Subject: Refrigerated benchtop microcentrifuge

Hello,

We supply teaching and hospital labs, and want a refrigerated benchtop microcentrifuge of our own. We expect to sell about 2,000 a year, as a middle-priced product.

It must spin 30 capped 1.5 or 2 mL tubes at once (body 10.8 mm, rim 13 mm, 38 mm long below the rim), with at least 18,000 x g at the tips, reached within 15 seconds. Samples must stay at 4 °C at full speed in a 30 °C room. Reckon on 20 runs a day for eight years.

Benches are crowded: at most 360 mm wide (mains lead aside), 700 mm deep and 280 mm high when shut. Cupboards hang 600 mm above the bench, and the lid must open fully below them. Two people carry it, so 40 kg at most. It runs from a 230 V, 10 A socket through our standard IEC C13 leads.

Safety is to IEC 61010-2-020, including a burst rotor. The lid must not open while anything turns, nor when the power fails, but staff need a way to free samples by hand afterwards. The locked lid must stand a 200 N pull at its front edge. Tubes are sometimes loaded unevenly; the machine must notice and stop.

The lid should shut with one hand, with 60 N at most, and stay up by itself. People will push the open lid back, say with 50 N at its edge.

Spills happen. The chamber is wiped with detergent or 70% ethanol. The rotor and its cover must lift out for autoclaving at 121 °C for 20 minutes. Melt water must not gather in the chamber; room for 50 mL between emptyings is enough.

Please propose a design.

Regards,
Product manager, laboratory equipment

# The design

## Thirty tubes set the rotor, and the rotor sets the rest

Thirty 13 mm rims in one ring need a mouth radius of at least 13 / (2 sin 6°) = 62 mm. I take 67 mm, which leaves 3 mm of metal between Ø11 bores. Tilted at 45°, a tube's tip lies at 67 + 38 cos 45° = 93.9 mm. At 14,000 rpm (1,466 rad/s) that gives 1,466² x 0.0939 / 9.81 = 20,600 x g.

The rotor's outer radius is 99.5 mm, so its rim runs at 146 m/s. A free ring there would carry 2,810 x 146² = 60 MPa. The loaded rotor stores an estimated 7.4 kJ. These two figures govern the rotor's material, the guard and the lock.

## Where the bulk goes

| Choice | Taken | Alternative | Why it loses |
|---|---|---|---|
| Cooling unit | behind the chamber | below it | floor 12 + compressor 182 + chamber and lid 138 = 332 mm, over 280 |
| | | beside it | chamber 264 + compressor 140 = 404 mm, over 360 |
| Tubes | fixed 45° bores | swinging buckets | 10 g of tube and bucket pulls 2 kN on its pivots, thirty times over |
| Drive | induction motor under the bowl | brushed motor | brushes need changing within 40,000 runs |
| Lock | sprung hooks, solenoid to release | holding magnet | frees the lid when the power fails |

## Holding a rotor at 14,000 rpm

The rotor is forged 7075-T6. A stainless hub is shrunk into its Ø28 bore, 0.036 to 0.064 mm tight. Spin, warmth and smoothing of the surfaces take an estimated 0.033 mm of that. The loosest pair then keeps only 0.003 mm, too little to rest on an estimate: the bore's growth must be worked out in detail before release, and the fit tightened if it comes out larger. Fit and spin together stress the bore to an estimated 130 MPa, and 170 MPa in the tightest pair.

The hub sits on a 30° cone, which centres it. An M8 nut tightened to 4 N·m clamps with about 4 / (0.2 x 0.008) = 2,500 N. On a mean radius of 7.6 mm, with friction of 0.1, the cone holds 0.1 x 2,500 x 0.0076 / sin 15° = 7.3 N·m, against the motor's 1.3 N·m. Undone by about three turns, the nut meets a retainer and jacks the rotor off.

Hospital tubes can hold infectious samples, so three rings seal the closed rotor. Sponge at the rim is squeezed from 2.5 to 1.85 mm, or 26%. Alone it would leave two ways out: a gap of 0.2 mm between lid and knob, and one of 0.3 mm between knob and hub. A 1 mm silicone ring under the knob's flange, squeezed to 0.75 mm (25%), closes the first. A 1.8 mm ring on the hub, squeezed to 1.4 mm (22%), closes the second.

Three rubber mounts keep the critical speed low, and a vibration sensor cuts the drive when the load is uneven. The rotor has 8.5 mm to the bowl for its wobble.

## If the rotor bursts

A 4 mm steel ring, Ø260, surrounds the bowl from 112 to 208 mm above the bench; the rotor spans 152 to 200. It weighs π x 0.256 x 0.096 x 0.004 x 7,850 = 2.4 kg. A steel plate in the lid covers the top.

## A lid that locks itself

Two strikers, 270 mm apart, drop past hooks on one common bail. Each hook overlaps its jaw by 3 mm. The contact lies almost straight above the bail's pivot, so pulling the lid hardly turns the hook. A 70 N solenoid swings the bail 9°, which moves the noses 30 x sin 9° = 4.7 mm.

Three switches prove hooks and strikers home before the drive gets power. The solenoid needs consent from the controller and from a separate standstill circuit. A cord behind a plug in the left wall frees the lid by hand. Nothing blocks the cord while the rotor turns, so the plug's rim lies flat on the wall and gives fingers no hold, only a screwdriver in its notch. A white bar on the knob, 14 x 3 mm, shows through the lid's window whether the rotor still turns.

A 200 N pull at the front edge puts 200 x 301 / 265 = 227 N on the strikers. If one takes it all, its 4 x 3 mm leg sees 227 x 4.5 / 8 + 227 / 12 = 147 MPa. The shut lid's own push, at most the estimated 45 N that closes it, brings this to about 180 MPa; hard-rolled 301 yields near 965 MPa.

Two torsion springs of 2.7 mm wire give 2 x 206,000 x 2.7⁴ / (64 x 14 x 15) x 1.95 rad = 3.2 N·m with the lid shut, against an estimated 2.4 N·m of weight. Friction washers hold the lid between its ends. It stops at 100°.

## Keeping cold in and water out

Five turns of copper tube are soldered round a spun stainless bowl and foamed in. The sponge gasket's crown is squeezed from 6.8 to 5.0 mm, or 26%. A rubber boot joins bowl and motor. A collar on the motor cover and a turning slinger keep spills from the shaft. Water drains into a tray that slides out to the left.

A bulkhead divides the electrics from the cooling unit. Its fan draws air over heat sink and motor; a larger one blows it out through the condenser and the left wall.

## Pieces and processes at 2,000 a year

| Pieces | Material | Process | What it asks |
|---|---|---|---|
| Base, cheeks, shelf, motor plate | galvanised steel, 2 mm | laser, bend | one thickness, holes clear of bends |
| Housing, back panel, lid plate | DC01, 1.5 mm | laser, bend, powder coat | the same |
| Fascia, rear cover, lid shell | ABS V0 | injection moulding | even walls, draft |
| Liner; motor cover; tray; drain | ABS; PBT-GF30; PP; PVC | injection moulding | the same |
| Knob | PPSU | white bar moulded first, then the knob round it and a brass insert | stands the autoclave |
| Bowl; rotor lid | 304; 5052 | spinning | open shapes, generous radii |
| Rotor | 7075-T6 | forging, turning, drilling, anodising | stock on every face |
| Spindle; hub, nut | 420; 303 | turning; spindle hardened and ground | fits cut in one chucking |
| Bail; strikers; hinge arms | 420; 301; 304 | laser; bail also bent and hardened | rounded corners, play at pivots |
| Lugs, stops, spring eyes | S235 | laser, welded in the lid | flat profiles |
| Guard | S235 | rolled, welded | one seam |
| Gasket; boot | EPDM sponge; EPDM | moulding | beads that strip off the core |
| Evaporator, pipes | copper | tube bending | straight ends |

Motor, compressor, condenser, fans, solenoid, switches, display, mains inlet, rotor seals and fasteners are bought.

## Building it from the base up

1. Boards and brake resistor go on the base, then the chassis with lock and hinge arms.
2. The foamed bowl drops in and the guard goes round it. The cooling unit is lowered in behind it, brazed and charged.
3. The spindle is pressed in with the motor shaft's foot on an anvil, sparing the bearings. The motor enters through a hatch below; boot and motor cover follow.
4. Housing, inlet, gasket and fascia go on, then lid, rear cover and back panel.
5. The rotor goes in last, for the tests of earthing, interlock, speed and cooling.

## Check against the brief

| Target | Verdict |
|---|---|
| 30 tubes | met: 13 mm rims sit 14 mm apart, and 10.8 mm bodies in Ø11 bores |
| 18,000 x g | met: 20,600 at 14,000 rpm |
| 15 s run-up | to be tested; estimate 11 s |
| 4 °C at full speed in a 30 °C room | to be tested |
| 20 runs a day, eight years | to be tested |
| 360 mm wide | met: 327 over tray and switch |
| 700 mm deep | met: 608 |
| 280 mm shut, 600 mm open | met: 250 and 532 |
| 40 kg | met: 34 kg |
| 230 V, 10 A, C13 lead | 700 W and a C14 inlet fit; run-up takes about 1,400 W, or 6.1 A at a power factor of 1, so its current is to be tested |
| IEC 61010-2-020, burst rotor | to be tested |
| Locked while turning and without power, freed by hand | the sprung hooks hold and the cord frees them; circuits to be tested. Nothing blocks the cord while the rotor turns, and a warning alone won't do: its plug opens only with a screwdriver, and a white bar on the knob shows through the lid's window whether the rotor still turns; how plainly it shows is to be tested |
| 200 N pull on the locked lid | strikers hold at about 180 of 965 MPa; lid plate and shell screws to be tested |
| Stops when unevenly loaded | to be tested |
| Shuts with 60 N | to be tested; estimate 45 N |
| Stays up | to be tested; fully open, its own weight and the springs hold it against the stop, and short of that it rests on hinge friction |
| 50 N on the open lid | arms hold at about 40 MPa, as 304 yields at about 210; welds to be tested |
| Detergent, ethanol | to be tested |
| Autoclave | the hub stays tight: 100 °C takes about 0.017 of at least 0.036 mm; repeated cycles to be tested |
| 50 mL of melt water | met: the tray holds about 90 mL brimful. The chamber's floor is level, so whether water gathers there is to be tested; if it does, the floor must fall toward the drain |
| 2,000 a year, middle price | not costed |

A trade-off I accept:

- The tightest shrink fit brings the rotor's bore to about a third of its yield strength, so both diameters are held to ±0.007 mm.

One stays open: warm air leaves on the left, so that side must stand free. Your 360 mm leave 33 mm for it. If the cooling test asks for more, the outlet must move to the back, or you must tell us whether the bench has the room.

One I don't accept: a rotor that isn't proven aerosol-tight, as hospital tubes can hold infectious samples. Before release, its three rings must pass a leak test before and after autoclaving. The sponge at the rim is the likeliest to fail it.

design.py (build123d, millimetres) builds the pieces and their assembly, and ends with product, the parts list, where each made piece names the folder of its shop programs. Its other words: bodies: what moves as one, the first standing still; joins: how the copies of a body hold; joints: a tree, each at 0 in the pose drawn; after: joints that move first; holds_by: the pair that keeps a setting, or hand, or load; loose: taken away before the rest moves; stops: copies that meet at the end of a range; followers: pushed along until they touch; springs: their two ends; cables: drawn only; order: each copy with the way it comes from, and how far; show: about six seconds of the product at work; comes_out: pulls right out; beside: lies by the product; yearly: how many are made in a year; spec: the ratings, loads, sizes and flows of such a product; tolerances: datums, sizes and fits that matter, by piece. Part 1 of 3:

FILE: design.py
"""Refrigerated benchtop microcentrifuge, 30 x 1.5/2 mL. The rotor's axis is x = y = 0."""
from math import asin, cos, degrees, radians, sin, tan

from build123d import *


# Case
HALF, SEAM, BACK, DECK = 155, -158, 400, 214
SKIN, PLATE, WALL = 1.5, 2, 2.5  # housing sheet, chassis sheet, moulded covers
FOOT_H, FLOOR = 10, 12
FEET = [(s * 120, y) for y in (-113, 342) for s in (-1, 1)]
VENT_W, VENT_PITCH, VENT_H, VENT_COUNT = 4.5, 8, 56, 21
VENT_Y, VENT_ROWS, FRONT_VENT_Y = 284, (174, 102), -120.5
DECK_SCREWS = [(s * x, y) for x, y in ((117, -105), (120, 126.5)) for s in (-1, 1)]
HOUSING_SCREWS = [(s * 145, y) for y in (-55, 160, 370) for s in (-1, 1)]
COVER_FRONT, TOP = 161, 250
COVER_SCREWS = [(s * 75, y) for y in (176, 386) for s in (-1, 1)]
PANEL_Y, PANEL_TAB_X, PANEL_SCREWS = 395, 110, [(x, 23) for x in (-110, 0, 110)]
INLET_Y, INLET_Z, INLET_CUT = 94, 48, (58, 27)
INLET_TABS = [(-18, 6), (-18, -6), (8, 0)]  # live, neutral, earth

# Mains switch: a sprung plunger in the rocker's stem clicks over a ridge, and holds the stem against either wall of its well
ROCKER_X, ROCKER_THROW = -2, 20
ROCKER_PIN, ROCKER_STEM_W, ROCKER_STEM_L, ROCKER_PLAY = (2, 16), 5, 11, 0.2
TOGGLE_R, TOGGLE_L, RIDGE_DEPTH, RIDGE_SLOPE = 1.5, 7, 12.5, 15  # plunger and ridge are greased
TOGGLE_SEAT, TOGGLE_SPRING_D, TOGGLE_WIRE = 1.5, 2.8, 0.4
TOGGLE_LEAN = Rot(-ROCKER_THROW / 2, 0, 0)
TOGGLE_TIP = TOGGLE_R + (RIDGE_DEPTH * cos(radians(RIDGE_SLOPE)) - TOGGLE_R) / cos(radians(RIDGE_SLOPE + ROCKER_THROW / 2))  # from the pivot
TOGGLE_BACK = TOGGLE_L - TOGGLE_TIP

# Fascia and keypad
FACE_Y, BROW_Y, SLOPE, FASCIA_WALL = -174, -164, 32, 3
BAND, CONSOLE, CONSOLE_X = 46, 83, (-27, 138)  # lengths down the slope
BROW = Plane((0, BROW_Y, DECK), (1, 0, 0), (0, -cos(radians(SLOPE)), sin(radians(SLOPE))))
KEYPAD = BROW.location * Pos(57, -40.5, -1.4)  # the floor of the keypad's recess
KEYPAD_SIZE, KEYPAD_T, FOIL, EMBOSS = (146, 59), 1, 0.3, 0.8
DISPLAY, DISPLAY_SIZE, DISPLAY_GLASS = (6.5, 15), (100, 15), (102, 17)
KEYS = {"temp": (-45.5, -3.5, 35), "speed": (1.5, -3.5, 35), "time": (41, -3.5, 35), "open": (-51, -19, 24),
        "cool": (-27.5, -19, 15), "short": (-8, -19, 15), "soft": (11.5, -19, 15), "start": (46.5, -19, 24)}  # x, y, width
KEY_H = 12
KEY_SWITCHES = [(x + dx, y) for x, y, w in KEYS.values() for dx in ((-10, 10) if w > 30 else (0,))]
CONTROL_SIZE, CONTROL_SCREWS = (134, 50), [(s * 62.5, t * 20.5) for s in (-1, 1) for t in (-1, 1)]
BOARD_T, CONTROL_GAP, STEM_H = 1.6, 5, 6.5
FASCIA_STUDS, FASCIA_SCREWS = [(s * 143, 143) for s in (-1, 1)], [(x, -146) for x in (-143, 0, 143)]  # it hooks up into the cheeks and is screwed from below
STUD_D, STUD_PLAY, FASCIA_DROP, EAR_Z = 6, 0.2, 6.8, FOOT_H - FASCIA_WALL
TONGUE_Z, TONGUE_HALF, SEAM_TAPE = DECK - SKIN - 1, HALF - 4, (5, 1.5)  # the seam is lapped and sealed against spills

# Chassis
CHEEK_X, SHELF = 130, 112
CHEEK_OUT = CHEEK_X + PLATE
CHEEK_SCREWS = [(s * 120, y) for y in (-45, 110) for s in (-1, 1)]
SHELF_SCREWS, GUARD_SCREWS = [(-135, 101), (90, 101)], (130, 190)
GUARD_T, GUARD_H, GUARD_NOTCH = 4, 96, (24, 20)
CLINCH = {4: (5.4, 7.9), 5: (6.4, 8.7)}  # clinch nuts by thread: hole, body
GROMMET_HOLE, CHEEK_GROMMET, SHELF_GROMMET, BULKHEAD_GROMMETS = 13, (-112, 84), (-34, -141), [(-92, 88), (85, 50)]
# The bay's fan draws air from the front vents through the right cheek, over heat sink and motor, into the cooling unit's room
AIR_WINDOW, AIR_WINDOW_SIZE, BULKHEAD_Y, BAY_FAN_Z = (-116, 47), (56, 42), CHEEK_OUT + 2 * PLATE, 62
BAY_FAN_SCREWS = [(s * 35.75, t * 35.75) for s in (-1, 1) for t in (-1, 1)]
CABLE_CLIPS = [(100, -20, 0), (-92, -25, 0), (-92, 100, 0), (-112, 20, 0), (0, -112, 90)]  # under the shelf: x, y, angle

# Lid, in its closed place
HINGE_Y, HINGE_Z, OPEN, ROD_D = 137, 233, 100, 8
LID = Pos(0, HINGE_Y, HINGE_Z) * Rot(-OPEN, 0, 0) * Pos(0, -HINGE_Y, -HINGE_Z)
LID_HALF, LID_FRONT, LID_BACK, LID_RIM, LID_Z, PLATEAU = 153.5, -164, 150, 220, 221, 246
LID_PLATE_HALF, LINER_T, WINDOW_D = 150, 2, 16
LID_SCREWS = [(s * 120, y) for y in (-108, 113) for s in (-1, 1)]
ARM_T, ARM_R, ARM_SCREWS = 3, 7, [(133.5, 196), (133.5, 156)]
ARM_X = CHEEK_OUT + ARM_T / 2
LUG_T, LUG_BACK, LUG_TOP, STOP_T = 2.5, 9.5, 13, 6  # measured from the hinge
HINGE_WASHER, FRICTION_T, WAVE_T = (8.4, 16), 0.8, 0.9  # on both sides of each arm, 0.45 Nm of friction in all
CLIP_X = LID_PLATE_HALF - SKIN - 0.9
SPRING_X, SPRING_WIRE, SPRING_R, SPRING_PITCH, SPRING_LEGS = 110, 2.7, 7, 3.1, (28, 43)  # wire EN 10270-1 DH
SPRING_TURNS, SPRING_PRELOAD = 15 + (90 - OPEN) / 360, 12  # they lift the freed lid 10 degrees, and balance it from there on
SPRING_SEAT = (SPRING_X - SPRING_PITCH * SPRING_TURNS, HINGE_Y - 38)
SLOT_W, SLOT_H, SHUT_OFF = 4.4, 24, 3.5  # in the lid's back, for arms and springs; their edges lean, as the mould shuts on them
HEEL = [(LID_BACK - 4, LID_RIM), (LID_BACK + 1, LID_RIM), (LID_BACK + 1, LID_RIM + 3)]  # it swings clear of deck and screws

# Lock
LOCK_X, LOCK_Y, LOCK_T, JAW_Z, JAW_H = 135, -120, 3, 210, 7
PIVOT_Y, PIVOT_Z, PIVOT_D, RELEASE, SHOULDER = -128.5, 180, 8, 9, 5
BAR_Y, BAR_Z, BAR_H, CORD_EYE = -150, 170, 16, (-104, 175)
SOLENOID, LOCK_SPRING = (0, BAR_Y + LOCK_T / 2), (32, BAR_Y + LOCK_T / 2)
SOLENOID_SCREWS, PLUNGER_FOOT, PLUNGER_GAP, STROKE = [(-12, 2), (12, 2)], 140, 0.8, 3.8
LOCK_SPRING_D, LOCK_SPRING_WIRE = 8, 0.9
SWITCH_HOLES, SWITCH_TRAVEL, SWITCH_PRESSED = [(2.3, -11.7), (11.8, -11.7)], 3.5, 1.9  # it switches at 1.2
SWITCHES = [(-1, (-143, BAR_Z + SWITCH_PRESSED)),  # side, tip of the free button: hooks home, then one under each striker
            *[(s, (LOCK_Y + 10.7, JAW_Z - JAW_H + SWITCH_PRESSED)) for s in (-1, 1)]]
PULL = (-85, 100)  # in the left wall: the cord that frees the lid without power

# Chamber
BOWL_R, BOWL_T, BOWL_FLOOR, BOWL_RIM, BOOT_R, OPENING_R = 108, 0.8, 130, 209.5, 48, 107
BOWL = [(BOOT_R, BOWL_FLOOR), (84, BOWL_FLOOR, 4), (88, 132, 4), (BOWL_R, 132, 16), (BOWL_R, BOWL_RIM, 2.5), (120, BOWL_RIM)]
DRAIN, DRAIN_D = (-70, 0), 14
TRAY, TRAY_SIZE, TRAY_WALL = (-107.5, 32), (115, 140, 7.5), 1.5  # it slides out to the left
SENSOR, SENSOR_HOLE = (0, 72), 8.2
COIL_D, COIL_WALL, COIL_Z, COIL_PITCH, COIL_TURNS, COIL_BEND = 6, 0.8, 156, 9.25, 5, 12.5
COIL_R = BOWL_R + BOWL_T + COIL_D / 2
COIL_IN, COIL_OUT, TAIL_Z, TAIL_Y = 27, -39, 121.5, 172  # its two tails run back to the cooling unit, and are brazed there
LAGGING_Y, LAGGING_T = CHEEK_OUT, 6
GUARD_NOTCHES = [asin(x / (CHEEK_X - GUARD_T / 2)) for x in (COIL_IN, COIL_OUT)]  # radians from the back

# Drive
MOTOR_TOP, MOUNT_H, MOTOR_FLANGE, FLANGE_R, SHAFT_D, SHANK_Z = 141, 20, 6, 60, 15, 97
MOTOR_FOOT = FOOT_H + MOUNT_H
MOTOR_Z = MOTOR_FOOT + MOTOR_FLANGE
MOUNTS = [(50 * cos(radians(a)), 50 * sin(radians(a))) for a in (90, 210, 330)]
HATCH, HATCH_SCREWS = (127, 150), [(s * 45, t * 58) for s in (-1, 1) for t in (-1, 1)]  # the motor leaves downward on its plate
MOTOR_SCREWS = [(s * 19, t * 19) for s in (-1, 1) for t in (-1, 1)]
COVER_TOP, COVER_SEAT, COVER_RIM = 148, 144.3, 141.3
CONE_Z, CONE_R, CONE_ANGLE, SPINDLE_TOP = 150, 9.5, 15, 191
NUT_Z, HUB_TOP, KNOB_TOP, KNOB_SEAT = 181, 207, 214, 189
PRESS, SHRINK = 0.015, 0.025  # interference a side. The hub's stresses the rotor's bore to 130 MPa, and outlasts its growth of 0.017 at full speed
SHRINK_BAND = 0.007  # plus or minus, on the diameters of the hub's seat and the rotor's bore

# Rotor: 30 holes for 1.5/2 mL tubes
PLACES, TUBE_ANGLE, MOUTH_R, MOUTH_Z, BORE_D, BORE_DEPTH = 30, 45, 67, 184, 11, 37
WEB_Z, WEB_T, RIM_Z, RIM_R, HUB_R, ROTOR_LID_T, DISH_Z = 167.5, 10, 200, 79, 14, 1.5, 193
SEAT_R, SEAT_Z, SEAL_D, SEAL_ROOM = 76, 197.5, 2.5, (3.2, 1.85)  # a 45 degree seat in the rim centres the rotor lid
NECK_SEAL, HUB_SEAL = (29, 31.1, 0.75), (21.8, 24.6, 1.8)  # greased O-rings, drawn squeezed: bore, diameter, height
BORE_POINT = BORE_D / 2 / tan(radians(59))
BORES = [Rot(0, 0, k * 360 / PLACES) * Pos(MOUTH_R, 0, MOUTH_Z) * Rot(0, -TUBE_ANGLE, 0) for k in range(PLACES)]

# Cooling unit and power
COMPRESSOR, COMPRESSOR_FEET, COMPRESSOR_FOOT = (66, 282), [(s * 50.8, t * 82.5) for s in (-1, 1) for t in (-1, 1)], 16
CONDENSER, CONDENSER_FEET, FAN_X, FAN_Z = (-116, 286), [(s * 12, t * 91) for s in (-1, 1) for t in (-1, 1)], 33, 107
FAN_SCREWS = [(s * 52.5, t * 52.5) for s in (-1, 1) for t in (-1, 1)]
SOCKET_Y, SUCTION_Z, DISCHARGE_Z, HOT_Z, DRIER_Z, SOCKET = 205, 60, 150, 185, 31, 8  # the pipes end at SOCKET_Y
SUCTION = [(COIL_OUT, TAIL_Y, TAIL_Z), (COIL_OUT, 206, TAIL_Z), (COIL_OUT, 206, SUCTION_Z), (COMPRESSOR[0], 165, SUCTION_Z), (COMPRESSOR[0], SOCKET_Y, SUCTION_Z)]
DISCHARGE = [(COMPRESSOR[0], SOCKET_Y, DISCHARGE_Z), (COMPRESSOR[0], 160, DISCHARGE_Z), (CONDENSER[0], 160, HOT_Z), (CONDENSER[0], SOCKET_Y, HOT_Z)]
SUCTION_TUBE, DISCHARGE_TUBE = (8, 0.9, 16), (COIL_D, COIL_WALL, 15)  # diameter, wall, bend radius
POWER, DRIVE = (Pos(s * 64, -111, FOOT_H + 10) for s in (-1, 1))
BOARD_SIZE, BOARD_SCREWS = (126, 88), [(s * 58, t * 39) for s in (-1, 1) for t in (-1, 1)]
STANDOFFS = [(board.position.X + x, board.position.Y + y) for board in (POWER, DRIVE) for x, y in BOARD_SCREWS]
POWER_PLUGS = {"mains": (33, 20, 7.5, 90), "cooling": (45, 20, 7.5, 90), "drive": (41, -12, 7.5, 90), "control": (-47, -36, 2.5, 0),  # first pin, pitch, angle
               "solenoid": (41, -30, 7.5, 90), "speed": (-5, -36, 2.5, 0), "switches": (-55, -25, 2.5, 0), "sensors": (-56, 14, 2.5, 90),
               "standstill": (-56, -2, 2.5, 90)}
DRIVE_PLUGS = {"feed": (-45, 24, 7.5, 90), "brake": (5, 15.2, 7.5, 0), "motor": (24.5, 15.2, 7.5, 0), "order": (-58, -22, 2.5, -90)}
INVERTER, INVERTER_SCREWS, INVERTER_Z, INVERTER_T = (32, -9.5), [(-19, 0), (19, 0)], 3.5, 5.4
CONTROL_PLUG = (-38, 4)
RESISTOR, RESISTOR_SCREWS, RESISTOR_FLANGE = (87, 10), [(s * 18.5, t * 29) for s in (-1, 1) for t in (-1, 1)], 3.7
BASE_EARTHS, HOUSING_EARTH = [(95, 110), (68, 110)], (145, 185)  # the inlet's earth has the first stud to itself

UP, DOWN, LEFT, RIGHT, FRONT, REAR = (0, 0, 1), (0, 0, -1), (-1, 0, 0), (1, 0, 0), (0, -1, 0), (0, 1, 0)
ON_FLOOR = (Align.CENTER, Align.CENTER, Align.MIN)


def cone_r(z):
    return CONE_R - (z - CONE_Z) * tan(radians(CONE_ANGLE))


# Half sections of the turned pieces, as (radius, height, corner radius)
SPINDLE = [(3.2, SPINDLE_TOP), (4, 190.2), (4, 182.3), (3.2, 181.5), (3.2, 179), (5.4, 179), (6, 178.4), (6, 161), (cone_r(161), 161),
           (CONE_R + PRESS, CONE_Z), (CONE_R + PRESS, 142.5), (9, 142)]  # M8 thread, pilot, cone
SHANK = [(SHAFT_D / 2 + 0.01, 142), (SHAFT_D / 2 + 0.01, SHANK_Z + 1.5), (7, SHANK_Z)]  # ground in one holding with cone and pilot
SLINGER_IN, SLINGER_OUT = [(13.4, 154), (11, 149), (CONE_R, 149), (CONE_R, 145)], [(14, 154), (14, 145)]
HUB_OUT = [(11, HUB_TOP), (12, 206), (12, 197), (10.9, 197), (10.9, 195), (12, 195), (12, KNOB_SEAT - 1.5), (13.5, KNOB_SEAT - 1.5), (13.5, 179), (HUB_R + SHRINK, 177.5),
           (HUB_R + SHRINK, WEB_Z), (18, WEB_Z), (18, 163.5), (11, 163.5), (11, 153.5), (10.5, 153)]  # M24 x 1.5 thread
HUB_IN = [(8.7, HUB_TOP), (8.7, NUT_Z), (6.05, NUT_Z), (6.05, 162.9), (cone_r(153), 153)]
NUT = [(6, 206), (6.5, 205.5), (6.5, 190), (8.5, 190), (8.5, NUT_Z + 0.5), (8, NUT_Z)]
NUT_KEY, NUT_KEY_Z = 8, 198
RETAINER_Z = 194  # undone by three turns, the nut meets it and jacks the rotor off the cone
RETAINER_OUT, RETAINER_IN = [(8.7 + PRESS, HUB_TOP), (8.7 + PRESS, RETAINER_Z + 0.5), (8.4, RETAINER_Z)], [(6.65, HUB_TOP), (6.65, RETAINER_Z)]
SEAL_R, SEAL_Z = SEAT_R - 0.3, SEAT_Z - SEAL_ROOM[1]  # the corner of the seal's rebate
RIM_IN = SEAL_R - SEAL_ROOM[0]
ROTOR_TOP = [(SEAT_R + RIM_Z - SEAT_Z, RIM_Z), (SEAL_R, SEAT_Z - 0.3), (SEAL_R, SEAL_Z), (RIM_IN, SEAL_Z), (RIM_IN, MOUTH_Z + RIM_IN - MOUTH_R),
             (MOUTH_R - 6.5, WEB_Z + WEB_T), (HUB_R, WEB_Z + WEB_T), (HUB_R, WEB_Z)]
ROTOR_OUT = [(RIM_R, RIM_Z), (RIM_R, 183.3, 2), (99.5, 162.8, 2), (99.5, 152, 3), (94, 152)]
ROTOR_UNDER = [(88.5, 152), (73, WEB_Z, 6), (HUB_R, WEB_Z)]
ROTOR_LID = [(14.7, DISH_Z), (28, DISH_Z, 10), (68, SEAT_Z, 10), (SEAT_R, SEAT_Z, 4.5), (RIM_R, SEAT_Z + RIM_R - SEAT_R)]
INSERT_OUT = [(15, 211, 1.5), (15, 197, 0.5), (17, 197), (17, DISH_Z + ROTOR_LID_T), (15.9, DISH_Z + ROTOR_LID_T),
              (15.9, DISH_Z + ROTOR_LID_T + NECK_SEAL[2]), (14.5, DISH_Z + ROTOR_LID_T + NECK_SEAL[2]), (14.5, 192.8), (13.8, 192.8),
              (13.8, 191.2), (14.5, 191.2), (14.5, KNOB_SEAT)]
INSERT_IN = [(13, KNOB_SEAT), (12.3, 190.4), (12.3, 199), (12, 199), (12, 206.5), (12.3, 206.5), (12.3, 209.5)]  # M24 x 1.5 thread
GLASS = [(13, PLATEAU), (13, PLATEAU - 1.5), (WINDOW_D / 2, PLATEAU - 1.5), (WINDOW_D / 2, 217.5), (7.5, 217)]


def outline(points):
    """A face through the points; a third number rounds that corner."""
    face = Face(Wire.make_polygon([p[:2] for p in points]))
    for p in points:
        if len(p) > 2:
            face = face.fillet_2d(p[2], [face.vertices().sort_by_distance(p[:2])[0]])
    return face if face.normal_at().Z > 0 else -face


def beside(points, t):
    """The line that lies t to the left of another (to its right, if t is negative)."""
    ways = [(Vector(b[:2]) - Vector(a[:2])).normalized() for a, b in zip(points, points[1:])]
    other = []
    for p, u, v in zip(points, ways[:1] + ways, ways + ways[-1:]):
        q = Vector(p[:2]) + Vector(-u.Y - v.Y, u.X + v.X) * t / (1 + u.dot(v))
        other.append((q.X, q.Y, *[r - t if u.cross(v).Z > 0 else r + t for r in p[2:]]))
    return other


def band(points, t):
    """The section of a sheet along a line."""
    return outline(points + beside(points, t)[::-1])


def flange(edge, out, rise, width, reach, t):
    """A tab bent from the middle of an edge's inner corner, at a radius of one thickness."""
    plane = Plane(edge, out, Vector(out).cross(Vector(rise)))
    return extrude(plane * band([(0, 0), (t, 0, t * 0.9999), (t, reach)], -t), width / 2, both=True)


def turned(profile, mode=Mode.ADD):
    return revolve(Plane.XZ * (profile if isinstance(profile, Face) else outline(profile)), Axis.Z, mode=mode)


def holes(plane, points, d, depth, taper=0):
    """Round holes from the plane, against its normal."""
    with BuildSketch(plane) as s, Locations(*points):
        Circle(d / 2)
    extrude(s.sketch, -depth, taper=taper, mode=Mode.SUBTRACT)


def bent(corners, radius):
    """Straights through the corners, with a bend of this radius at each."""
    corners, edges = [Vector(c) for c in corners], []
    start = corners[0]
    for a, b, c in zip(corners, corners[1:], corners[2:]):
        u, v = (b - a).normalized(), (c - b).normalized()
        back = radius * tan(radians(u.get_angle(v) / 2))
        edges += [Edge.make_line(start, b - u * back), Edge.make_tangent_arc(b - u * back, u, start := b + v * back)]
    return edges + [Edge.make_line(start, corners[-1])]


def pipe(path, d, wall=0):
    with BuildSketch(Plane(path @ 0, z_dir=path % 0)) as s:
        Circle(d / 2)
        if wall:
            Circle(d / 2 - wall, mode=Mode.SUBTRACT)
    return sweep(s.sketch, path)


def shifted(points, by):
    return [(x + by[0], y + by[1]) for x, y in points]


def facing(point, way):
    """The place of a screw whose head looks this way."""
    return Plane(point, z_dir=way).location


def level(z):
    return Plane.XY.offset(z)


def side(x):
    return Plane.YZ.offset(x)


def across(y):
    """The plane at y that looks to the front; its own x and y are x and z."""
    return Plane.XZ.offset(-y)


# ---------------------------------------------------------------- Case and chassis

def make_base():
    with BuildPart() as p:
        extrude(Plane.YZ * band([(SEAM + 2, FOOT_H), (PANEL_Y, FOOT_H, 2 * PLATE), (PANEL_Y, 31)], PLATE), HALF - 3, both=True)
        top = level(FLOOR)
        holes(top, shifted(COMPRESSOR_FEET, COMPRESSOR), CLINCH[5][0], PLATE)
        holes(top, FEET + HATCH_SCREWS + FASCIA_SCREWS + shifted(CONDENSER_FEET, CONDENSER) + shifted(RESISTOR_SCREWS, RESISTOR), CLINCH[4][0], PLATE)
        holes(top, BASE_EARTHS, 4, PLATE)
        holes(top, CHEEK_SCREWS + HOUSING_SCREWS, 4.5, PLATE)
        holes(top, [(0, 0)], 2 * FLANGE_R + 3, PLATE)
        holes(top, STANDOFFS, 4.2, PLATE)
        holes(top, [DRAIN], 10, PLATE)
        holes(across(PANEL_Y - PLATE), PANEL_SCREWS, CLINCH[4][0], PLATE)
    return p.part


def make_motor_plate():
    with BuildPart() as p:
        with BuildSketch():
            RectangleRounded(*HATCH, 10)
        extrude(amount=PLATE)
        holes(level(PLATE), HATCH_SCREWS, 4.5, PLATE)
        holes(level(PLATE), MOUNTS, 6.6, PLATE)
    return p.part


def make_housing():
    bottom, r = HALF - 16, 2 * SKIN
    with BuildPart() as p:
        section = [(bottom, FLOOR), (HALF, FLOOR, r), (HALF, DECK, r), (-HALF, DECK, r), (-HALF, FLOOR, r), (-bottom, FLOOR)]
        extrude(across(BACK) * band(section, SKIN), BACK - SEAM)
        with BuildSketch(level(FLOOR)):  # the bottom flanges stop short of lock and back panel
            with Locations((0, SEAM), (0, BACK + 71)):
                Rectangle(2 * HALF, 166)
        extrude(amount=r, mode=Mode.SUBTRACT)
        holes(level(FLOOR + SKIN), HOUSING_SCREWS, CLINCH[4][0], SKIN)
        holes(level(FLOOR + SKIN), [HOUSING_EARTH], 4, SKIN)
        with BuildSketch(level(DECK)):
            Circle(OPENING_R)
            for s in (-1, 1):
                with Locations((s * LOCK_X, LOCK_Y)):
                    RectangleRounded(LOCK_T + 2.5, 37, 1)
                with Locations((s * ARM_X, ARM_SCREWS[0][0])):
                    Rectangle(ARM_T + 0.8, 22.5)
                with Locations((s * SPRING_X, HINGE_Y + SPRING_R - 0.15)):
                    Circle(SPRING_WIRE / 2 + 0.2)
                with Locations((s * PANEL_TAB_X, PANEL_Y + SKIN / 2)):
                    Rectangle(20.6, SKIN + 0.5)
            with Locations(*DECK_SCREWS, *COVER_SCREWS[2:]):
                Circle(2.25)
            for x, y in COVER_SCREWS[:2]:  # the rear cover's studs slide in
                SlotCenterPoint((x, y + 10), (x, y), STUD_D + 0.4)
            with Locations((0, VENT_Y - 3)):  # air passes up into the rear cover
                RectangleRounded(270, 180, 10)
        extrude(amount=-SKIN, mode=Mode.SUBTRACT)
        with BuildSketch(Plane.YZ):
            with Locations(*[(VENT_Y, z) for z in VENT_ROWS]), GridLocations(VENT_PITCH, 0, VENT_COUNT, 1):
                SlotOverall(VENT_H, VENT_W, rotation=90)
            with Locations((FRONT_VENT_Y, VENT_ROWS[0])), GridLocations(VENT_PITCH, 0, 6, 1):
                SlotOverall(VENT_H, VENT_W, rotation=90)
        extrude(amount=HALF, both=True, mode=Mode.SUBTRACT)
        with BuildSketch(side(HALF)), Locations((INLET_Y, INLET_Z)):
            Rectangle(INLET_CUT[0] + 0.3, INLET_CUT[1] + 0.3)
        extrude(amount=-SKIN, mode=Mode.SUBTRACT)
        holes(side(SKIN - HALF), [PULL], 10, SKIN)
    return p.part


def make_back_panel():
    top = DECK - SKIN
    with BuildPart() as p:
        with BuildSketch(across(PANEL_Y)):
            with Locations((0, (FOOT_H + top) / 2)):
                RectangleRounded(2 * (HALF - SKIN) - 1, top - FOOT_H, 3)
            with Locations((-PANEL_TAB_X, top), (PANEL_TAB_X, top)):
                Rectangle(20, 2 * SKIN - 0.4)
            with Locations(*[(0, z) for z in VENT_ROWS]), GridLocations(VENT_PITCH, 0, VENT_COUNT, 1):
                SlotOverall(VENT_H, VENT_W, rotation=90, mode=Mode.SUBTRACT)
            with Locations(*PANEL_SCREWS):
                Circle(2.25, mode=Mode.SUBTRACT)
        extrude(amount=-SKIN)
    return p.part


def make_cheek(s=1):  # s: 1 right, -1 left
    front, rear, low, high = SEAM + 2 * PLATE, 147, FLOOR + 2 * PLATE, DECK - SKIN - 2 * PLATE
    lift = PIVOT_Z + (PIVOT_Y - BAR_Y) * sin(radians(RELEASE)) + (BAR_Z + BAR_H - PIVOT_Z) * cos(radians(RELEASE))
    notch = [(front, lift), (BAR_Y + 7, lift, 1), (BAR_Y + 7, BAR_Z, 1), (front, BAR_Z)]  # both stops of the lock bail
    with BuildPart() as p:
        with BuildSketch(side(CHEEK_X)):
            add(outline([(front, FLOOR), (-75, FLOOR), (-75, low), (rear, low), (rear, high), (front, high, 14), *notch]))  # its toe stands over the front foot
        extrude(amount=PLATE)
        if s > 0:
            with BuildSketch(side(CHEEK_X)):
                with Locations((INLET_Y, INLET_Z)):
                    RectangleRounded(INLET_CUT[0] + 6, INLET_CUT[1] + 6, 3)
                with Locations(AIR_WINDOW):
                    RectangleRounded(*AIR_WINDOW_SIZE, 1)
            extrude(amount=PLATE, mode=Mode.SUBTRACT)
            flange((CHEEK_OUT, AIR_WINDOW[0], AIR_WINDOW[1] + AIR_WINDOW_SIZE[1] / 2), DOWN, RIGHT, AIR_WINDOW_SIZE[0] - 5, 9, PLATE)  # an eave sheds drips
        flange((CHEEK_X, 32.5, low), DOWN, LEFT, 185, 18, PLATE)
        for x, y in DECK_SCREWS[1::2]:
            flange((CHEEK_X, y, high), UP, LEFT, 22, CHEEK_X - x + 7, PLATE)
        x, z = FASCIA_STUDS[1]
        flange((CHEEK_OUT, front, z + 7.5), FRONT, RIGHT, 18, 19, PLATE)
        with BuildSketch(across(SEAM)):
            SlotCenterPoint((x, z - 3), (x, z), STUD_D + 0.4)
        extrude(amount=-PLATE, mode=Mode.SUBTRACT)
        holes(level(FLOOR + PLATE), CHEEK_SCREWS[1::2], CLINCH[4][0], PLATE)
        holes(level(DECK - SKIN), DECK_SCREWS[1::2], CLINCH[4][0], PLATE)
        web = side(CHEEK_OUT)
        holes(web, ARM_SCREWS, CLINCH[5][0], PLATE)
        holes(web, [(PIVOT_Y, PIVOT_Z)], 6.2, PLATE)
        holes(web, [CHEEK_GROMMET], GROMMET_HOLE, PLATE)
        holes(web, [hole for t, tip in SWITCHES if t == s for hole in shifted(SWITCH_HOLES, tip)], 2, PLATE)
        holes(web, SHELF_SCREWS + [(0, z) for z in GUARD_SCREWS], 4.5, PLATE)
        if s < 0:
            mirror(about=Plane.YZ, mode=Mode.REPLACE)
    return p.part


def make_shelf():
    x, front, rear, under = CHEEK_X - 2 * PLATE, SEAM + 2 * PLATE, BULKHEAD_Y - 2 * PLATE, SHELF - PLATE
    with BuildPart() as p:
        extrude(level(under) * outline([(-x, front), (x, front), (x, rear), (-x, rear)]), PLATE)
        for s in (-1, 1):
            flange((s * x, (front + rear) / 2, under), (s, 0, 0), DOWN, rear - front - 8, 17, PLATE)
        flange((0, front, under), FRONT, DOWN, 2 * x - 8, 17, PLATE)
        flange((0, rear, under), REAR, DOWN, 2 * x - 8, under - FLOOR - 1, PLATE)  # a bulkhead between the electrics and the cooling unit
        bulkhead = across(BULKHEAD_Y - PLATE)
        holes(bulkhead, [(0, BAY_FAN_Z)], 76, PLATE)
        holes(bulkhead, shifted(BAY_FAN_SCREWS, (0, BAY_FAN_Z)), CLINCH[4][0], PLATE)
        holes(bulkhead, BULKHEAD_GROMMETS, GROMMET_HOLE, PLATE)
        top = level(SHELF)
        holes(top, [(0, 0)], 2 * BOOT_R + 10, PLATE)
        holes(top, [DRAIN, SENSOR], 13, PLATE)
        holes(top, [SHELF_GROMMET], GROMMET_HOLE, PLATE)
        holes(top, shifted(SOLENOID_SCREWS, SOLENOID), 4.5, PLATE)
        holes(top, shifted([(-2.5, 0), (2.5, 0)], LOCK_SPRING), 2.5, PLATE)
        holes(side(CHEEK_X), SHELF_SCREWS, CLINCH[4][0], 2 * CHEEK_X)
    return p.part


def make_guard():
    with BuildPart() as p:
        turned([(CHEEK_X - GUARD_T, SHELF), (CHEEK_X, SHELF), (CHEEK_X, SHELF + GUARD_H), (CHEEK_X - GUARD_T, SHELF + GUARD_H)])
        holes(side(CHEEK_OUT), [(0, z) for z in GUARD_SCREWS], 4, 2 * CHEEK_OUT)
        arc = degrees(GUARD_NOTCH[0] / (CHEEK_X - GUARD_T / 2))
        for angle in GUARD_NOTCHES:  # for the evaporator's tails
            with BuildSketch(Plane.XZ.rotated((0, 0, 90 - degrees(angle) - arc / 2))), Locations((CHEEK_X, SHELF)):
                Rectangle(3 * GUARD_T, 2 * GUARD_NOTCH[1])
            revolve(axis=Axis.Z, revolution_arc=arc, mode=Mode.SUBTRACT)
    return p.part


def cover_body(inset=0):
    with BuildPart() as p:
        with BuildSketch(level(DECK)), Locations((0, (COVER_FRONT + BACK) / 2)):
            RectangleRounded(2 * (HALF - 0.5 - inset), BACK - COVER_FRONT - 2 * inset, 12 - inset)
        extrude(amount=TOP - DECK - inset, taper=5)
        fillet(p.edges().group_by(Axis.Z)[-1], 3.5 - inset)
    return p.part


def make_rear_cover():
    with BuildPart() as ribs:
        with BuildSketch(level(TOP)), Locations((0, (COVER_FRONT + BACK) / 2)), GridLocations(60, 0, 3, 1):
            Rectangle(1.7, BACK - COVER_FRONT + 2)
        extrude(amount=DECK + 3 - TOP, taper=0.6)
        add(cover_body(1), mode=Mode.INTERSECT)
    with BuildPart() as p:
        add(cover_body())
        add(cover_body(WALL), mode=Mode.SUBTRACT)
        add(ribs.part)
        with BuildSketch(level(TOP - WALL)), Locations(*COVER_SCREWS):
            Circle(4.4)
        extrude(amount=DECK + WALL - TOP, taper=0.7)
        holes(level(TOP - WALL), COVER_SCREWS, 2.75, TOP - WALL - DECK, taper=-0.5)
        for s in (-1, 1):
            with BuildSketch(side(s * (HALF - 9))), Locations((VENT_Y, DECK + 6)), GridLocations(VENT_PITCH, 0, VENT_COUNT, 1):
                add(outline([(-1.8, 0), (1.8, 0), (2.4, 31), (-2.4, 31)]))
            extrude(amount=s * 9, mode=Mode.SUBTRACT)
    return p.part


def fascia_body(inset=0):
    """A flat front, and a sloped band that widens into the console."""
    def console(grow):
        left, right, r = CONSOLE_X[0] - grow, CONSOLE_X[1] + grow, 7
        return outline([(-200, 60), (-200, -BAND - grow), (left, -BAND - grow, r - grow), (left, -CONSOLE - grow, r + grow),
                        (right, -CONSOLE - grow, r + grow), (right, -BAND - grow, r - grow), (200, -BAND - grow), (200, 60)])
    with BuildPart() as p:
        loft([BROW.offset(-inset) * console(-inset), BROW.offset(-inset - 50) * console(2 - inset)], ruled=True)
        extrude(Plane.YZ * outline([(SEAM, 0), (FACE_Y + inset, 0), (FACE_Y + inset, 185), (SEAM, 185)]), 200, both=True)
        with BuildSketch(across(SEAM)), Locations((0, (DECK + FLOOR) / 2)):
            Rectangle(2 * (HALF - inset), DECK - FLOOR - 2 * inset)
        extrude(amount=60, taper=1, mode=Mode.INTERSECT)
        if not inset:
            fillet([e for e in p.edges() if abs(e.center().Y - FACE_Y) < 0.01 and e.is_interior], FASCIA_WALL / 2)  # under the overhang
            corners = p.edges().filter_by(lambda e: abs(e.center().X) > HALF - 2 and abs(e.center().Y - FACE_Y) < 0.01 and e.length > 50)
            fillet(corners, 3)
            fillet(p.faces().filter_by(BROW).sort_by(SortBy.AREA)[-1].edges(), 2)
    return p.part


def fascia_tongue():
    tip = SEAM + SEAM_TAPE[0] + 1
    section = [(BROW_Y, TONGUE_Z), (SEAM, TONGUE_Z), (tip, TONGUE_Z - 0.1), (tip, TONGUE_Z - 1.8), (BROW_Y - 1, TONGUE_Z - 2)]
    return extrude(Plane.YZ * outline(section), TONGUE_HALF + 1.5, both=True, mode=Mode.PRIVATE)


def fascia_hollow():
    """The room behind the fascia. Its corners are rounded with half the wall."""
    with BuildPart() as p:
        add(fascia_body(FASCIA_WALL))
        add(fascia_tongue(), mode=Mode.SUBTRACT)
        fillet([e for e in p.edges() if e.center().Y < SEAM - 1 and not e.is_interior], FASCIA_WALL / 2)
    return p.part


def make_fascia(drilled=True):
    deep = 1 / cos(radians(SLOPE))
    with BuildPart() as p:
        add(fascia_body())
        add(fascia_hollow(), mode=Mode.SUBTRACT)
        add(fascia_tongue())
        with BuildSketch(across(SEAM)), Locations(*[(x, EAR_Z) for x, _ in FASCIA_SCREWS]):  # ears reach down, then back under the base
            Rectangle(16, FLOOR + 1 - EAR_Z, align=(Align.CENTER, Align.MIN))
        extrude(amount=FASCIA_WALL, taper=1)
        with BuildSketch(across(SEAM)), Locations(*[(x, EAR_Z) for x, _ in FASCIA_SCREWS]):
            Rectangle(16, FASCIA_WALL, align=(Align.CENTER, Align.MIN))
        extrude(amount=-19, taper=0.6)
        fillet(p.edges().filter_by(Axis.X).filter_by(lambda e: abs(e.center().Y - SEAM) + abs(e.center().Z - FOOT_H) < 0.01), FASCIA_WALL / 2)
        if drilled:
            holes(level(FOOT_H), FASCIA_SCREWS, 4.5, FASCIA_WALL)
        with BuildSketch(Plane(KEYPAD)):
            RectangleRounded(KEYPAD_SIZE[0] + 0.6, KEYPAD_SIZE[1] + 2, 2)
        extrude(amount=2 * deep, dir=FRONT, mode=Mode.SUBTRACT)
        with BuildSketch(Plane(KEYPAD)):
            RectangleRounded(CONTROL_SIZE[0] + 3, CONTROL_SIZE[1] + 3, 2)
        extrude(amount=2 * deep, dir=REAR, mode=Mode.SUBTRACT)
        with BuildSketch(across(FACE_Y + FASCIA_WALL)), Locations(*FASCIA_STUDS):
            Circle(4.4)
        extrude(amount=FACE_Y + FASCIA_WALL - SEAM, taper=1)
        holes(across(FACE_Y + FASCIA_WALL), FASCIA_STUDS, 3.1, 15, taper=-0.5)
    return p.part


def make_keypad_plate():
    with BuildPart() as p:
        with BuildSketch():
            RectangleRounded(*KEYPAD_SIZE, 2)
            with Locations(DISPLAY):
                Rectangle(DISPLAY_GLASS[0] + 0.6, DISPLAY_GLASS[1] + 0.6, mode=Mode.SUBTRACT)
        extrude(amount=KEYPAD_T)
        holes(level(KEYPAD_T), KEY_SWITCHES, 9, KEYPAD_T)
        holes(level(KEYPAD_T), CONTROL_SCREWS, 4.2, KEYPAD_T)
    return p.part


def embossed_keys(z):
    with BuildSketch(level(z)) as s:
        for x, y, w in KEYS.values():
            with Locations((x, y)):
                RectangleRounded(w, KEY_H, 2)
    return extrude(s.sketch, EMBOSS, taper=45, mode=Mode.PRIVATE)


def make_keypad_foil():
    with BuildPart() as p:
        with BuildSketch():
            RectangleRounded(*KEYPAD_SIZE, 2)
            with Locations(DISPLAY):
                RectangleRounded(*DISPLAY_SIZE, 1, mode=Mode.SUBTRACT)
        extrude(amount=FOIL)
        add(embossed_keys(FOIL))
        add(embossed_keys(0), mode=Mode.SUBTRACT)
    return p.part


def make_board(size, screws):
    with BuildPart() as p:
        Box(*size, BOARD_T, align=ON_FLOOR)
        holes(level(BOARD_T), screws, 3.2, BOARD_T)
    return p.part


def make_control_board():
    return make_board(CONTROL_SIZE, CONTROL_SCREWS)


def make_power_board():
    return make_board(BOARD_SIZE, BOARD_SCREWS)


def make_drive_board():
    with BuildPart() as p:
        add(make_power_board())
        holes(level(BOARD_T), shifted([(s * x, 12.6) for x in (6.5, 11.2, 15.9, 20.6) for s in (-1, 1)] + [(0, 12.6)], INVERTER), 2.6, BOARD_T)  # the inverter's power legs
    return p.part


# ---------------------------------------------------------------- Lid

def lid_body(inset=0):
    """The top falls toward the front, round a level plateau over the chamber."""
    with BuildPart() as p:
        with BuildSketch(level(LID_RIM)), Locations((0, (LID_FRONT + LID_BACK) / 2)):
            RectangleRounded(2 * (LID_HALF - inset), LID_BACK - LID_FRONT - 2 * inset, 8 - inset)
        extrude(amount=35, taper=1)
        with BuildSketch(Plane.YZ):
            with BuildLine():
                crown = ThreePointArc((LID_FRONT - 1, 233 - inset), (10, PLATEAU - inset), (LID_BACK + 1, TOP - inset))
                Polyline(crown @ 1, (LID_BACK + 1, 260), (LID_FRONT - 1, 260), crown @ 0)
            make_face()
        extrude(amount=HALF, both=True, mode=Mode.SUBTRACT)
        fillet(p.faces().sort_by(Axis.Z)[-1].edges(), 3 - inset)
        turned([(0, 230), (137 - 1.8 * inset, 230), (115 - inset / 3, PLATEAU - inset, 8 - inset), (0, PLATEAU - inset)])
    return p.part


def lid_slots():
    top, mouth = SLOT_W / 2, SLOT_W / 2 + SLOT_H * tan(radians(SHUT_OFF))
    with BuildSketch(across(LID_BACK)) as slots, Locations(*[(s * x, LID_RIM) for x in (ARM_X, SPRING_X) for s in (-1, 1)]):
        add(outline([(-mouth, 0), (mouth, 0), (top, SLOT_H), (-top, SLOT_H)]))
    return slots.sketch


def make_lid_shell():
    seat = LID_Z + SKIN
    with BuildPart() as ribs:
        with BuildSketch(level(seat)), Locations(*LID_SCREWS):
            Circle(4)
        extrude(amount=28, taper=-0.7)
        with BuildSketch(level(LID_Z)), Locations((0, LID_FRONT + 7.5)):
            Rectangle(2 * HALF, 1.3)
        extrude(amount=TOP - LID_Z, taper=-0.7)
        for r in (15, 110):  # two rings pass a hand's weight to the plate, and keep the window off the knob
            turned([(r - 0.55, seat), (r + 0.55, seat), (r + 0.85, TOP), (r - 0.85, TOP)])
        turned([(0, PLATEAU - 4), (15, PLATEAU - 4), (15, PLATEAU - 2), (0, PLATEAU - 2)])
        add(lid_body(1), mode=Mode.INTERSECT)
    with BuildPart() as p:
        add(lid_body())
        add(lid_body(WALL), mode=Mode.SUBTRACT)
        add(ribs.part)
        holes(level(seat + 13.5), LID_SCREWS[:2], 3.1, 13.5, taper=-0.5)
        holes(level(seat + 24), LID_SCREWS[2:], 2.9, 24, taper=-0.5)
        holes(level(PLATEAU + 1), [(0, 0)], 2 * GLASS[0][0] + 0.3, 2.5)
        holes(level(PLATEAU), [(0, 0)], WINDOW_D + 0.3, 4)
        extrude(lid_slots(), 4, mode=Mode.SUBTRACT)
        extrude(Plane.YZ * outline(HEEL), HALF, both=True, mode=Mode.SUBTRACT)
    return p.part


def make_lid_plate():
    x, front, rear, top = LID_PLATE_HALF - 2 * SKIN, LID_FRONT + 10, LID_BACK - 6.5, LID_Z + SKIN
    with BuildPart() as p:
        extrude(level(LID_Z) * outline([(-x, front, 3), (x, front, 3), (x, rear), (-x, rear)]), SKIN)
        for s in (-1, 1):
            flange((s * x, -1, top), (s, 0, 0), UP, 2 * rear + 2, 18, SKIN)
            with BuildSketch(level(top)):
                with Locations((s * ARM_X, rear)):
                    Rectangle(ARM_T + 1.5, 63)
                with Locations((s * SPRING_X, rear)):
                    SlotOverall(14, 4.5, rotation=90)
                with Locations((s * LOCK_X, LOCK_Y)):
                    Rectangle(LOCK_T + 0.3, 29.3)
            extrude(amount=-SKIN, mode=Mode.SUBTRACT)
        with BuildSketch(Plane.YZ):  # the side flanges fall with the lid's top
            add(outline([(front, top + 8), (100, top + 18), (front, top + 19)]))
            with Locations((HINGE_Y, HINGE_Z)):
                Circle(ROD_D / 2 + 0.3)
        extrude(amount=HALF, both=True, mode=Mode.SUBTRACT)
        holes(level(top), LID_SCREWS, 4.5, SKIN)
        holes(level(top), [(0, 0)], WINDOW_D + 3.4, SKIN)
    return p.part


def make_hinge_lug():  # its origin is on the hinge
    foot, toe = LID_Z + SKIN - HINGE_Z, -117
    with BuildPart() as p:
        extrude(Plane.YZ * outline([(toe, foot), (LUG_BACK, foot), (LUG_BACK, LUG_TOP), (-12, LUG_TOP, 10), (toe, foot + 5, 2)]), LUG_T / 2, both=True)
        holes(side(LUG_T / 2), [(0, 0)], ROD_D + 0.2, LUG_T)
    return p.part


def make_lid_stop():
    """Between two lugs. Its slanted face lands on the back of the hinge arm."""
    land = [(y, (ARM_R - y * cos(radians(OPEN))) / sin(radians(OPEN))) for y in (5, LUG_BACK)]
    clear = ARM_R + 1.6
    with BuildPart() as p:
        extrude(Plane.YZ * outline([(-10, clear), (4, clear), *land, (LUG_BACK, LUG_TOP), (-10, LUG_TOP)]), STOP_T / 2, both=True)
    return p.part


def make_spring_eye():
    eye = HINGE_Z + SPRING_R + SPRING_WIRE / 2 - 1.7
    with BuildPart() as p:
        extrude(Plane.XZ * outline([(-7, LID_Z + SKIN), (7, LID_Z + SKIN), (4, eye + 4.5, 3), (-4, eye + 4.5, 3)]), LUG_T / 2, both=True)
        holes(across(-LUG_T / 2), [(0, eye)], 3.4, LUG_T)
    return p.part


LINER = [(WINDOW_D / 2 + 1.5, LID_Z - LINER_T), (20, LID_Z - LINER_T, 6), (41, 211.5, 3), (92, 206, 6), (98, 206, 4), (101, LID_Z - LINER_T, 2), (124, LID_Z - LINER_T)]


def make_liner():
    with BuildPart() as p:
        turned(band(LINER, LINER_T))
    return p.part


LID_FOAM = (34, 216, 12)  # bore, diameter, thickness


def make_lid_foam():
    return make_ring(*LID_FOAM)


def make_sight_glass():
    with BuildPart() as p:
        turned([(0, PLATEAU), *GLASS, (0, GLASS[-1][1])])
    return p.part


def make_window_ring():
    r, under, top = WINDOW_D / 2, LID_Z - LINER_T, LID_Z + SKIN
    with BuildPart() as p:
        turned([(r - 0.25, under - 2), (11, under - 2, 1), (11, under), (r + 1.7, under), (r + 1.7, top), (r + 2.2, top), (r + 1.3, 225), (r - 0.25, 225)])
    return p.part


def make_striker():
    """Two jaws that face each other, so that it serves on either side."""
    top, tip = LID_Z + SKIN, JAW_Z - JAW_H
    throat = DECK + 1  # lands on the hook, if the lid is leant on
    half = [(18, top + 6, 2), (18, top), (14.5, top), (14.5, tip, 2), (9, tip, 1), (6.5, tip + 3, 1), (6.5, JAW_Z, 0.3), (10.5, JAW_Z, 0.8), (10.5, throat, 1.5)]
    with BuildPart() as p:
        extrude(Plane.YZ * outline(half + [(-q[0], *q[1:]) for q in half[::-1]]), LOCK_T / 2, both=True)
    return p.part


def make_hinge_arm():
    front, rear, low = HINGE_Y - 14, HINGE_Y + ARM_R, ARM_SCREWS[1][1] - 9
    with BuildPart() as p:
        with BuildSketch(Plane.YZ):
            add(outline([(front, low, 3), (rear, low, 3), (rear, HINGE_Z + ARM_R, ARM_R - 0.1), (front + 4, HINGE_Z + ARM_R, ARM_R), (front, DECK, 10)]))
        extrude(amount=ARM_T / 2, both=True)
        holes(side(ARM_T / 2), [(HINGE_Y, HINGE_Z)], ROD_D + 0.2, ARM_T)
        holes(side(ARM_T / 2), ARM_SCREWS, 5.5, ARM_T)
    return p.part


ROD = [(ROD_D / 2 - 0.3, LID_PLATE_HALF + 0.2), (ROD_D / 2, LID_PLATE_HALF - 0.1), (ROD_D / 2, CLIP_X + 0.75), (3, CLIP_X + 0.75), (3, CLIP_X), (ROD_D / 2, CLIP_X)]


def make_hinge_rod():
    with BuildPart() as p:
        turned([(0, ROD[0][1]), *ROD, *[(r, -z) for r, z in ROD[::-1]], (0, -ROD[0][1])])
    return p.part

def lid_spring_path(s):
    """From the leg in the deck, round the hinge rod, to the leg in the open lid."""
    place = Plane((s * SPRING_X, HINGE_Y, HINGE_Z), REAR, (-s, 0, 0))
    coil = place * Edge.make_helix(SPRING_PITCH, SPRING_PITCH * SPRING_TURNS, SPRING_R, lefthand=s > 0)
    return Wire([Edge.make_line(coil @ 0 + Vector(DOWN) * SPRING_LEGS[0], coil @ 0), coil, Edge.make_line(coil @ 1, coil @ 1 - Plane(LID).y_dir * SPRING_LEGS[1])])


def make_lid_spring(s=1):
    with BuildPart() as p:
        pipe(lid_spring_path(s), SPRING_WIRE)
    return p.part


def make_lock_bail():
    """Both hooks on one cross bar. Each nose stands over the pivot, so that a pull on the lid can't open it. Noses and pivots are greased."""
    x, top, y, nose = LOCK_X + LOCK_T / 2, BAR_Z + BAR_H, LOCK_Y, JAW_Z + 0.1
    face, back, heel, tail = y - 5.5, y + 1, y - 14, CORD_EYE[0] + 5
    hook = [(heel, BAR_Z), (heel, top), (face, top + 12, 5), (face, nose), (face - 4, nose), (face - 4, nose + 0.6), (face, DECK), (back, DECK, 1),
            (back, top + 12, 5), (y + 4, PIVOT_Z, 3), (tail, PIVOT_Z, 3), (tail, BAR_Z, 3)]
    with BuildPart() as p:
        extrude(level(BAR_Z) * band([(-x, heel), (-x, BAR_Y, LOCK_T + 5), (x, BAR_Y, LOCK_T + 5), (x, heel)], LOCK_T), BAR_H)
        for s in (-1, 1):
            extrude(side(s * LOCK_X) * outline(hook), LOCK_T / 2, both=True)
        holes(side(x), [(PIVOT_Y, PIVOT_Z)], PIVOT_D + 0.2, 2 * x)
        holes(side(x), [CORD_EYE], 3, 2 * x)
        holes(across(BAR_Y), [(LOCK_SPRING[0], BAR_Z + 4.5)], 3, LOCK_T)
    return p.part


def make_lock_spring():
    return make_ring(LOCK_SPRING_D - 2 * LOCK_SPRING_WIRE, LOCK_SPRING_D, BAR_Z - SHELF)


# ---------------------------------------------------------------- Chamber and cooling

def make_bowl():
    with BuildPart() as p:
        turned(band(BOWL, -BOWL_T))
        holes(level(BOWL_FLOOR), [DRAIN], DRAIN_D + 0.1, BOWL_T)
        holes(level(BOWL_FLOOR), [SENSOR], SENSOR_HOLE, BOWL_T)
    return p.part


# Soft skinned EPDM sponge, drawn free. Its flange is squeezed 29% between bowl and deck, the crown of its bead 26% by the liner.
GASKET = [(105, 197), (BOWL_R, 197), (BOWL_R, BOWL_RIM - 0.6), (114, BOWL_RIM - 0.6), (114, DECK - SKIN + 0.6), (OPENING_R, DECK - SKIN + 0.6), (OPENING_R, DECK),
          (116, DECK), (116, 217.2, 1), (114, 217.2, 0.5), (110, 221.6, 2), (104, 216, 2)]


def make_gasket():
    with BuildPart() as p:
        turned(GASKET)
    return p.part


BOOT = [(41.5, MOTOR_TOP), (41.5, 139), (40, 139), (40, 136), (44, 136), (46, 133.5), (46, 127.2), (51, 127.2), (51, BOWL_FLOOR - BOWL_T), (BOOT_R + 0.3, BOWL_FLOOR - BOWL_T),
        (BOOT_R + 0.3, BOWL_FLOOR), (56, BOWL_FLOOR), (56, 131), (BOOT_R, 132.5), (BOOT_R, 134.5), (46, 137), (46, MOTOR_TOP, 0.8)]  # its bead is stretched into the motor's groove


def make_boot():
    with BuildPart() as p:
        turned(BOOT)
    return p.part


def evaporator_path():
    coil = Plane((0, 0, COIL_Z), REAR, UP) * Edge.make_helix(COIL_PITCH, COIL_PITCH * COIL_TURNS, COIL_R)
    a, b = coil @ 0 + (COIL_IN, 0, 0), coil @ 1 + (COIL_OUT, 0, 0)
    return Wire([*bent([(a.X, TAIL_Y, TAIL_Z), (a.X, a.Y, TAIL_Z), a, coil @ 0], COIL_BEND), coil,
                 *bent([coil @ 1, b, (b.X, b.Y, TAIL_Z), (b.X, TAIL_Y + SOCKET, TAIL_Z)], COIL_BEND)])


def make_evaporator():
    with BuildPart() as p:
        pipe(evaporator_path(), COIL_D, COIL_WALL)
    return p.part


def make_pipe(corners, d, wall, radius):
    with BuildPart() as p:
        pipe(Wire(bent(corners, radius)), d, wall)
    return p.part


def make_suction_pipe():
    return make_pipe(SUCTION, *SUCTION_TUBE)


def make_discharge_pipe():
    return make_pipe(DISCHARGE, *DISCHARGE_TUBE)


# Its mouth lies flush with the bowl's floor, and its flange is bonded on from below
DRAIN_OUT = [(DRAIN_D / 2, BOWL_FLOOR), (DRAIN_D / 2, BOWL_FLOOR - BOWL_T), (10, BOWL_FLOOR - BOWL_T), (10, 127.7), (6.5, 127.7), (4.2, 122), (4, 111),
             (3.4, 110), (3.4, 103.2), (4, 103), (3.2, 98)]
DRAIN_IN = [(2, 98), (2.4, 123), (5.5, BOWL_FLOOR)]


def make_drain():
    with BuildPart() as p:
        turned(DRAIN_OUT + DRAIN_IN)
    return p.part


HOSE_D, HOSE_WALL, HOSE_Z, HOSE_LENGTH = 9.5, 1.5, 8.5, 100


def make_drain_hose():
    return make_ring(HOSE_D - 2 * HOSE_WALL, HOSE_D, HOSE_LENGTH)


def tray_body(inset=0):
    with BuildPart() as p:
        with BuildSketch(level(TRAY_SIZE[2])):
            RectangleRounded(TRAY_SIZE[0] - 2 * inset, TRAY_SIZE[1] - 2 * inset, 8 - inset)
        extrude(amount=inset - TRAY_SIZE[2], taper=3)
        fillet(p.edges().group_by(Axis.Z)[0], 2.5 - inset)
    return p.part


def make_drip_tray():
    with BuildPart() as p:
        add(tray_body())
        add(tray_body(TRAY_WALL), mode=Mode.SUBTRACT)
    return p.part


def foamed_in():
    """The room of what stands in the foam: the coil with its fillet of solder, the drain, the sensor and its nut."""
    edges, r = evaporator_path().order_edges(), COIL_D / 2
    with BuildPart() as p:
        with BuildSketch(Plane(edges[5] @ 0, REAR, edges[5] % 0)):
            SlotCenterPoint((-r, 0), (0, 0), COIL_D)
        sweep(path=edges[5], is_frenet=True)
        for lead, tail in ((edges[4], edges[:4]), (edges[6], edges[7:])):
            with BuildSketch(Plane(lead @ 0, REAR, lead % 0)):
                SlotCenterPoint((-r, 0), (0, 0), COIL_D)
            sweep(path=lead)
            pipe(Wire(tail), COIL_D)
        with Locations(DRAIN):
            add(make_turned([(0, BOWL_FLOOR), *DRAIN_OUT[:7], (0, DRAIN_OUT[6][1])]))
        with Locations((*SENSOR, BOWL_FLOOR)):
            add(make_sensor())
            add(Pos(0, 0, -BOWL_T - 4) * make_nut(8, 13, 4))
    return p.part


def foam_body():
    skin, outer = beside(BOWL, -BOWL_T), CHEEK_X - GUARD_T - 0.3
    floor, rim = skin[0][1], skin[-1][1]
    with BuildPart() as p:
        turned([(BOOT_R + 5, floor), *skin[1:-1], (outer - 1, rim), (outer, TAIL_Z), (outer - 0.2, SHELF), (BOOT_R + 5.4, SHELF)])
        with BuildSketch(across(LAGGING_Y)), Locations((COIL_IN, TAIL_Z), (COIL_OUT, TAIL_Z)):  # sleeves through the guard
            Circle(COIL_D / 2 + LAGGING_T)
        extrude(amount=20)
    return p.part


def make_insulation():  # foamed round bowl and coil
    with BuildPart() as p:
        add(foam_body())
        add(foamed_in(), mode=Mode.SUBTRACT)
    return p.part


# ---------------------------------------------------------------- Drive and rotor

MOTOR_COVER = [(14.5, 145), (42.5, 145), (42.6, COVER_RIM), (45, COVER_RIM), (44.9, COVER_TOP, 1), (18.7, COVER_TOP), (18.5, 155, 0.5), (14.7, 155)]
